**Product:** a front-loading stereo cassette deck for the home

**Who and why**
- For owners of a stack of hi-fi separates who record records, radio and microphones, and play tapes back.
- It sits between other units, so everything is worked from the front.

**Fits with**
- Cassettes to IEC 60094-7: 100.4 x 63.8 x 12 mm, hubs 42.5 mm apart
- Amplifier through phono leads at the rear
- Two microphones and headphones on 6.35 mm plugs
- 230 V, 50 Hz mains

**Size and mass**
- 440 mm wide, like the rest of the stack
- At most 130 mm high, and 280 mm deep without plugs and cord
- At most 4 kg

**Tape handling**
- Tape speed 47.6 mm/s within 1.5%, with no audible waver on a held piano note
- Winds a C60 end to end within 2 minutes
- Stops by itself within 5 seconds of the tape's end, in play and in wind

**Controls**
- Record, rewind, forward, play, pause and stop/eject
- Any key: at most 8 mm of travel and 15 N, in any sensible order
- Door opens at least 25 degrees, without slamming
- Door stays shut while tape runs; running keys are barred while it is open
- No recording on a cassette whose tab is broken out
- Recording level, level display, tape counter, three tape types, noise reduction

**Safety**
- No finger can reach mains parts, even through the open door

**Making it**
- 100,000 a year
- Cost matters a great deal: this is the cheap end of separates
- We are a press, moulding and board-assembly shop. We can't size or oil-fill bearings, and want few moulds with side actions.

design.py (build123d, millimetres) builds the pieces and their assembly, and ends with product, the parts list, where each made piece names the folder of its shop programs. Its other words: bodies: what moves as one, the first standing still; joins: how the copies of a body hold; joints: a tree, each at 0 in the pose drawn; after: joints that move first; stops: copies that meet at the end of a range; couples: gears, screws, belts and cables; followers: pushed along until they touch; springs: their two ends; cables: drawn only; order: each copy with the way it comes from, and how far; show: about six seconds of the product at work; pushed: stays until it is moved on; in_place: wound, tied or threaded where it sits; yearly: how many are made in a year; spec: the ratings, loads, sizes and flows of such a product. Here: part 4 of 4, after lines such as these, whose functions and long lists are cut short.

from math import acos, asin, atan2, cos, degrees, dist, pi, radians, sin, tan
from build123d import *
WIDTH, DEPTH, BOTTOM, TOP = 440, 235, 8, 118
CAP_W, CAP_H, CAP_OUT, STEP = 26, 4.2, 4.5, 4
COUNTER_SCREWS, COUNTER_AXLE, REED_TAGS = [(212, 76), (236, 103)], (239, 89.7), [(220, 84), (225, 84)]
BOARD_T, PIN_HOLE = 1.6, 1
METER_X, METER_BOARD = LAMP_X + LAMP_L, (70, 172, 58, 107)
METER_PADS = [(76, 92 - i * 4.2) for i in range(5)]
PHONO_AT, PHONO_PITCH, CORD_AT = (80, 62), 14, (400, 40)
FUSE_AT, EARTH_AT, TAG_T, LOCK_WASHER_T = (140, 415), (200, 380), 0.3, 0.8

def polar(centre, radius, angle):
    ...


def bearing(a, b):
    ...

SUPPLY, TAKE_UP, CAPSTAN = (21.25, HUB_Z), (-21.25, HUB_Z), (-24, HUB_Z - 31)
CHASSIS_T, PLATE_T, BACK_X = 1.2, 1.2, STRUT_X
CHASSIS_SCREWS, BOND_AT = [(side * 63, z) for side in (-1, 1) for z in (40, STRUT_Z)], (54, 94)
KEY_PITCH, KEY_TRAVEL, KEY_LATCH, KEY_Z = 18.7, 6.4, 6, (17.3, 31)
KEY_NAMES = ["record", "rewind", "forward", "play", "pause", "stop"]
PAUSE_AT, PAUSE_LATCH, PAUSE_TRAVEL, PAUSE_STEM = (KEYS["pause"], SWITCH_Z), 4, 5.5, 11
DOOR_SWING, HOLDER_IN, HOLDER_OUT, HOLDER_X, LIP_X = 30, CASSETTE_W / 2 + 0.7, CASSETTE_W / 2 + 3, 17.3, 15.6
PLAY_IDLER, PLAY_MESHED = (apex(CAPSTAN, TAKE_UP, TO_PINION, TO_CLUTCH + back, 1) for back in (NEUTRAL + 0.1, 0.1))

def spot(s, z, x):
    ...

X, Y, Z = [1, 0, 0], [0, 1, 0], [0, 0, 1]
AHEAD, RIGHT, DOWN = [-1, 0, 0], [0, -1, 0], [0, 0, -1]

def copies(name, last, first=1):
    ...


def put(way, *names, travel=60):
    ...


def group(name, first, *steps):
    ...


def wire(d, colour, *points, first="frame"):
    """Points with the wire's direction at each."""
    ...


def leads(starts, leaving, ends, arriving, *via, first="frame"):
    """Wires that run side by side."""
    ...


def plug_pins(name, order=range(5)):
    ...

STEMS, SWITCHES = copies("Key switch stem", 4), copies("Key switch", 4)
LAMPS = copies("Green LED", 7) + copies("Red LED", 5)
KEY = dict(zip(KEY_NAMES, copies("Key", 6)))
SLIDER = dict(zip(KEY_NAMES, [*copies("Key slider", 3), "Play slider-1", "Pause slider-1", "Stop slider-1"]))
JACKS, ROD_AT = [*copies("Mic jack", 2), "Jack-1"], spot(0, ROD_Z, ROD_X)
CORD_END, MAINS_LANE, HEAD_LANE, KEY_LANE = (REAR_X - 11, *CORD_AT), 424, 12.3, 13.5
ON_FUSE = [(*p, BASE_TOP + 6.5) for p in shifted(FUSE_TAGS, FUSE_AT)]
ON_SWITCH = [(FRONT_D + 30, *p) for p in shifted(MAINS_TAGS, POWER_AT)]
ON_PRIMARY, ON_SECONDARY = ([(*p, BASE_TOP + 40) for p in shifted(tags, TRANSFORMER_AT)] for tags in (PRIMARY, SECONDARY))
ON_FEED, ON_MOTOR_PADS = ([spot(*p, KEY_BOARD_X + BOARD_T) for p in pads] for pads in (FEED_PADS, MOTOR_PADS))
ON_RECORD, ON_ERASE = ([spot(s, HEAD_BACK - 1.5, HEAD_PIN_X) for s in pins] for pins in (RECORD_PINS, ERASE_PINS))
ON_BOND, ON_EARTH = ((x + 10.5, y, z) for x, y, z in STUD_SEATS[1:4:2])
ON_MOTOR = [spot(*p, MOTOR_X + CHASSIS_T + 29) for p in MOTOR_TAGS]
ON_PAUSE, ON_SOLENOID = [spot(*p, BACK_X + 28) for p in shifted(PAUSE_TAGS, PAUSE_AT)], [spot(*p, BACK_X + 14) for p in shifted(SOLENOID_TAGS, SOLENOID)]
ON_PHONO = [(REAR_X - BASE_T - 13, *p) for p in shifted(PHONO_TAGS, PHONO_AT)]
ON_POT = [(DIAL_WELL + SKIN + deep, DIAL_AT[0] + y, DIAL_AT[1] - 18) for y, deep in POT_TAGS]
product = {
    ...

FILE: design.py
    "cables": [  # the cord's moulded plug and the leads' plugs are not drawn
        wire(6.8, "black", ((DEPTH + 110, CORD_AT[0] - 30, 3.4), AHEAD), ((DEPTH + 15, *CORD_AT), AHEAD), (CORD_END, AHEAD)),
        wire(2, "brown", (CORD_END, AHEAD), (ON_FUSE[0], DOWN)),
        wire(2, "brown", (ON_FUSE[1], Z), ((90, MAINS_LANE, 70), AHEAD), (ON_SWITCH[1], AHEAD)),
        wire(2, "brown", (ON_SWITCH[0], X), ((150, 370, 85), X), (ON_PRIMARY[1], DOWN)),
        wire(2, "blue", (CORD_END, AHEAD), ((205, 350, 70), RIGHT), (ON_PRIMARY[0], DOWN)),
        wire(2, "green", (CORD_END, AHEAD), ((180, 402, 70), AHEAD), ((170, 385, 45), DOWN), (ON_EARTH, DOWN)),  # its loop makes it the last to take a pull
        wire(1.5, "green", (spot(BOND_AT[0] + 10.5, BOND_AT[1], BACK_X + TAG_T), X), ((120, 385, 35), X), (ON_BOND, DOWN)),
        wire(1.5, "green", (ON_PHONO[2], AHEAD), ((215, 200, 25), Y), ((210, 340, 25), Y), (ON_BOND, DOWN)),
        *leads(ON_SECONDARY, Z, plug_pins("transformer"), DOWN, ((140, 280, 75), RIGHT)),
        *leads(ON_FEED, X, plug_pins("key board"), DOWN, ((23.5, 288, KEY_LANE), RIGHT), ((23.5, 256, KEY_LANE), RIGHT), ((50, 245, 52), Z)),
        *leads(ON_MOTOR_PADS, X, ON_MOTOR, AHEAD, ((24, 346, KEY_LANE), Y), ((24, 392, KEY_LANE), Y), ((33, 398, 30), X), ((95, 380, 34), X)),
        *leads(ON_RECORD, DOWN, plug_pins("record head"), DOWN, (spot(0, 18, 13), DOWN), (spot(-8, HEAD_LANE, 11), RIGHT),
               ((11, 252, HEAD_LANE), RIGHT), ((13, 246, 30), Z), ((30, 238, 60), X), first="heads"),
        *leads(ON_ERASE, DOWN, plug_pins("erase head"), DOWN, (spot(KEY_PITCH, 18, 14), DOWN), (spot(10, HEAD_LANE, 14), RIGHT),
               ((14, 254, HEAD_LANE), RIGHT), ((26, 249, 30), Z), ((85, 205, 78), RIGHT), first="heads"),
        # Automatic stop: the motor's feed arms it through the pause switch, the counter's pulses hold it off, the solenoid trips the lock plate
        wire(1, "red", (ON_MOTOR[0], X), ((95, 320, 22), RIGHT), (ON_PAUSE[1], AHEAD)),
        *leads(ON_PAUSE[:1], X, plug_pins("auto stop", [0]), DOWN, ((65, 262, 30), RIGHT), ((45, 222, 66), RIGHT)),
        *leads([(22, *p) for p in REED_TAGS], X, plug_pins("auto stop", [1, 2]), DOWN),
        *leads(ON_SOLENOID, X, plug_pins("auto stop", [3, 4]), DOWN, ((100, 345, 15), RIGHT), ((70, 262, 30), RIGHT), ((50, 222, 66), RIGHT)),
        *leads([(METER_X + BOARD_T, *p) for p in METER_PADS], X, plug_pins("meter board"), DOWN),
        *leads(ON_POT, DOWN, plug_pins("level control", (0, 1, 2, 4, 3, 2)), DOWN, ((45, 24, 62), X)),
        *leads(ON_PHONO, AHEAD, plug_pins("phono sockets"), DOWN),
    ],
    "spec": {
        "size": [None, WIDTH, TOP], "grams": 3400, "volts": 230, "watts": 10,
        "work": [{"drive": "play", "by": "finger", "out": "heads", "travel": 5.1}],
    },

    "order": [
        group("wind arm", ["Wind arm-1"], put(X, "Large idler-1"), put(X, "Small idler-1"), put(X, *copies("Axle pin", 2))),
        group("brake", ["Brake lever-1"], put(RIGHT, "Brake pad-1", travel=10), put(DOWN, "Brake pad-2", travel=10)),
        *[group(name, [SLIDER[name]], put(AHEAD, KEY[name])) for name in KEY_NAMES],
        group("pinch arm", ["Pinch arm-1"], put(Z, "Pinch roller-1"), put(AHEAD, "Roller pin-1")),
        group("head slide", ["Head slide-1"], put(AHEAD, "Head base-1"), put(AHEAD, "@pinch arm"), put(AHEAD, "Pinch post-1"), put(AHEAD, "Pinch spring-1"),
              put(AHEAD, "Azimuth spring-1"), put(AHEAD, "Record head-1", "Erase head-1"), put(AHEAD, *copies("Head screw, thread lock", 4))),
        group("take-up reel", ["Take-up shaft-1"], put(AHEAD, "Reel gear-1"), *[put(X, f"{name}-1") for name in ("Clutch felt", "Clutch gear", "Clutch washer", "Clutch spring", "Collar")]),
        group("supply reel", ["Supply shaft-1"], put(X, "Reel gear-2")),
        group("flywheel", ["Flywheel-1"], *[put(AHEAD, copy) for copy in ("Capstan-1", "Pinion-1", "Clutch felt-2", "Drive gear-1", "Slip spring-1", "Hub clip-1")]),
        group("motor", ["Motor plate-1"], put(AHEAD, "Thrust pad-1"), put(X, "Motor-1", "Motor shaft-1"), put(AHEAD, *copies("Motor screw, thread lock", 3)), put(AHEAD, "Motor pulley-1")),
        group("key board", ["Key board-1"], *[put(AHEAD, body, stem) for body, stem in zip(SWITCHES, STEMS)]),
        group("door", ["Door-1"], put(X, *copies("Cassette spring", 2)), put(X, "Window-1")),
        group("transport", ["Chassis-1"],
              put(AHEAD, *copies("Bush", 3), *copies("Pillar", 3), *copies("Guide pin", 2), *copies("Seat pin", 2), *copies("Arm post", 2), "Stud-8"), put(X, *copies("Key standoff", 2)),
              put(X, "Lock plate-1", "Latch plate-1"), put(X, *copies("Guide rivet", 7, 4)),
              put(AHEAD, "@head slide"), put(AHEAD, "Record feeler-1"), put(AHEAD, "Slide washer-1"), put(AHEAD, "Preload spring-1"), put(AHEAD, "Spring rivet-1", *copies("Guide rivet", 3)),
              put(X, "@wind arm"), put(X, "Play arm-1"), put(X, *copies("Guide rivet", 9, 8)), put(X, "@brake"), put(X, *copies("Arm washer", 2)), put(X, *copies("Arm screw, thread lock", 2)),
              put(AHEAD, *copies("Return spring", 3), *copies("Light spring", 2), "Latch spring-1", "Wind spring-1"),
              put(X, "Solenoid-1", "Solenoid plunger-1"), put(X, "Pause switch-1", "Pause switch stem-1"),
              put(AHEAD, *copies("Solenoid screw, thread lock", 2), *copies("Unit screw, thread lock", 2)),
              put(X, "Earth tag-3"), put(X, "Lock washer-8"), put(X, "Nut-8"),
              put(X, "Drag spring-1"), put(X, "@take-up reel"), put(X, "@supply reel"), put(AHEAD, *copies("Spindle", 2)), put(X, "@flywheel"),
              {"put": ["Small idler-2"], "path": [[0, *polar((0, 0), 3, bearing(CAPSTAN, PLAY_IDLER))], [0, -45, 0]]}, put(X, "Axle pin-3"),
              # The belt is laid on the flywheel first, and hooked over the motor's pulley once the plate is on
              {"put": ["Capstan belt-1"], "in_place": "wound"}, put(X, "@motor"), put(X, *copies("Plate screw, thread lock", 3)),
              put(DOWN, "@key board"), put(AHEAD, *copies("Key board screw", 2)), put(AHEAD, "Door spring-1"), put(AHEAD, "Cassette holder-1"),
              put(AHEAD, *copies("Key spring", 5)), *[put(AHEAD, f"@{name}") for name in KEY_NAMES],
              put(Y, "Key rod-1", travel=140), put(AHEAD, *copies("Rod clip", 2)), put(Y, "Door damper-1", "Damper pinion-1"), put(Y, *copies("Damper screw", 2)), put(AHEAD, "@door")),
        group("meter", ["Meter board-1"], put(AHEAD, *LAMPS)),
        group("front", ["Front panel-1"], put(DOWN, *copies("Front foot", 2)), put(AHEAD, "Fascia-1"), put(X, "@meter"), put(X, *copies("Meter screw", 4)),
              put(X, "Counter-1", "Counter drums-1", "Counter pulley-1", "Reset button-1"), put(X, *copies("Counter screw", 2)),
              put(X, "Potentiometer-1", "Potentiometer shaft-1"), put(AHEAD, "Potentiometer nut-1"),
              put(X, "Mains switch-1", "Mains switch stem-1"), put(X, *copies("Switch screw", 2)),
              put(X, "@transport", travel=100), put(X, *copies("Chassis screw", 3), travel=100), {"put": ["Counter belt-1"], "in_place": "wound"}),
        group("main board", ["Main board-1"], put(Z, *JACKS), put(Z, "Tape switch-1", "Tape switch lever-1"), put(Z, "Noise switch-1", "Noise switch lever-1")),
        {"put": ["Base-1"]},
        put(DOWN, *copies("Board standoff", 6), *copies("Stud", 7)), put(Z, *copies("Clinch nut", 4), travel=120), put(DOWN, *copies("Foot", 2)), put(DOWN, *copies("Foot screw", 2)),
        *[put(Z, *names, travel=120) for names in (["Transformer-1", "Fuse holder-1"], copies("Earth tag", 2), copies("Lock washer", 4), copies("Nut", 4))],
        put(AHEAD, "Phono sockets-1", travel=250), put(X, *copies("Phono screw", 2), "Strain relief-1"),
        put(AHEAD, "@front", travel=120), {"put": copies("Front screw", 4), "path": [[75, 0, 0], [0, 0, 110]]},
        *[put(Z, *names, travel=120) for names in (copies("Strut", 3), copies("Lock washer", 7, 5), copies("Nut", 7, 5))],
        {"put": copies("Strut screw", 3), "path": [[40, 0, 0], [0, 0, 30]]},
        {"put": ["@main board"], "path": [[45, 0, 0], [0, 0, 110]]}, put(Z, *copies("Board screw", 6), travel=120),
        put(AHEAD, "Dial-1", "Power button-1", *copies("Selector cap", 2)),
        put(X, "Cover-1", travel=240), put(DOWN, *copies("Cover screw", 4)),
    ],
    "show": [
        {"move": {"stop": KEY_TRAVEL}, "seconds": 0.3},
        {"move": {"door": DOOR_SWING}, "seconds": 0.8},
        {"move": {"stop": 0}, "seconds": 0.2},
        {"move": {"door": 0}, "seconds": 0.8},
        {"move": {"power": 2, "tape type": 2 * STEP, "level": 90}, "seconds": 0.6},
        {"move": {"play": KEY_LATCH}, "seconds": 0.4},
        {"light": True, "seconds": 0.2},
        {"move": {"motor": 5400, "roller": 160}, "seconds": 2.2, "steady": True},
        {"move": {"pause": PAUSE_LATCH}, "seconds": 0.4},
        {"move": {"motor": 6600}, "seconds": 0.5, "steady": True},
    ],
}
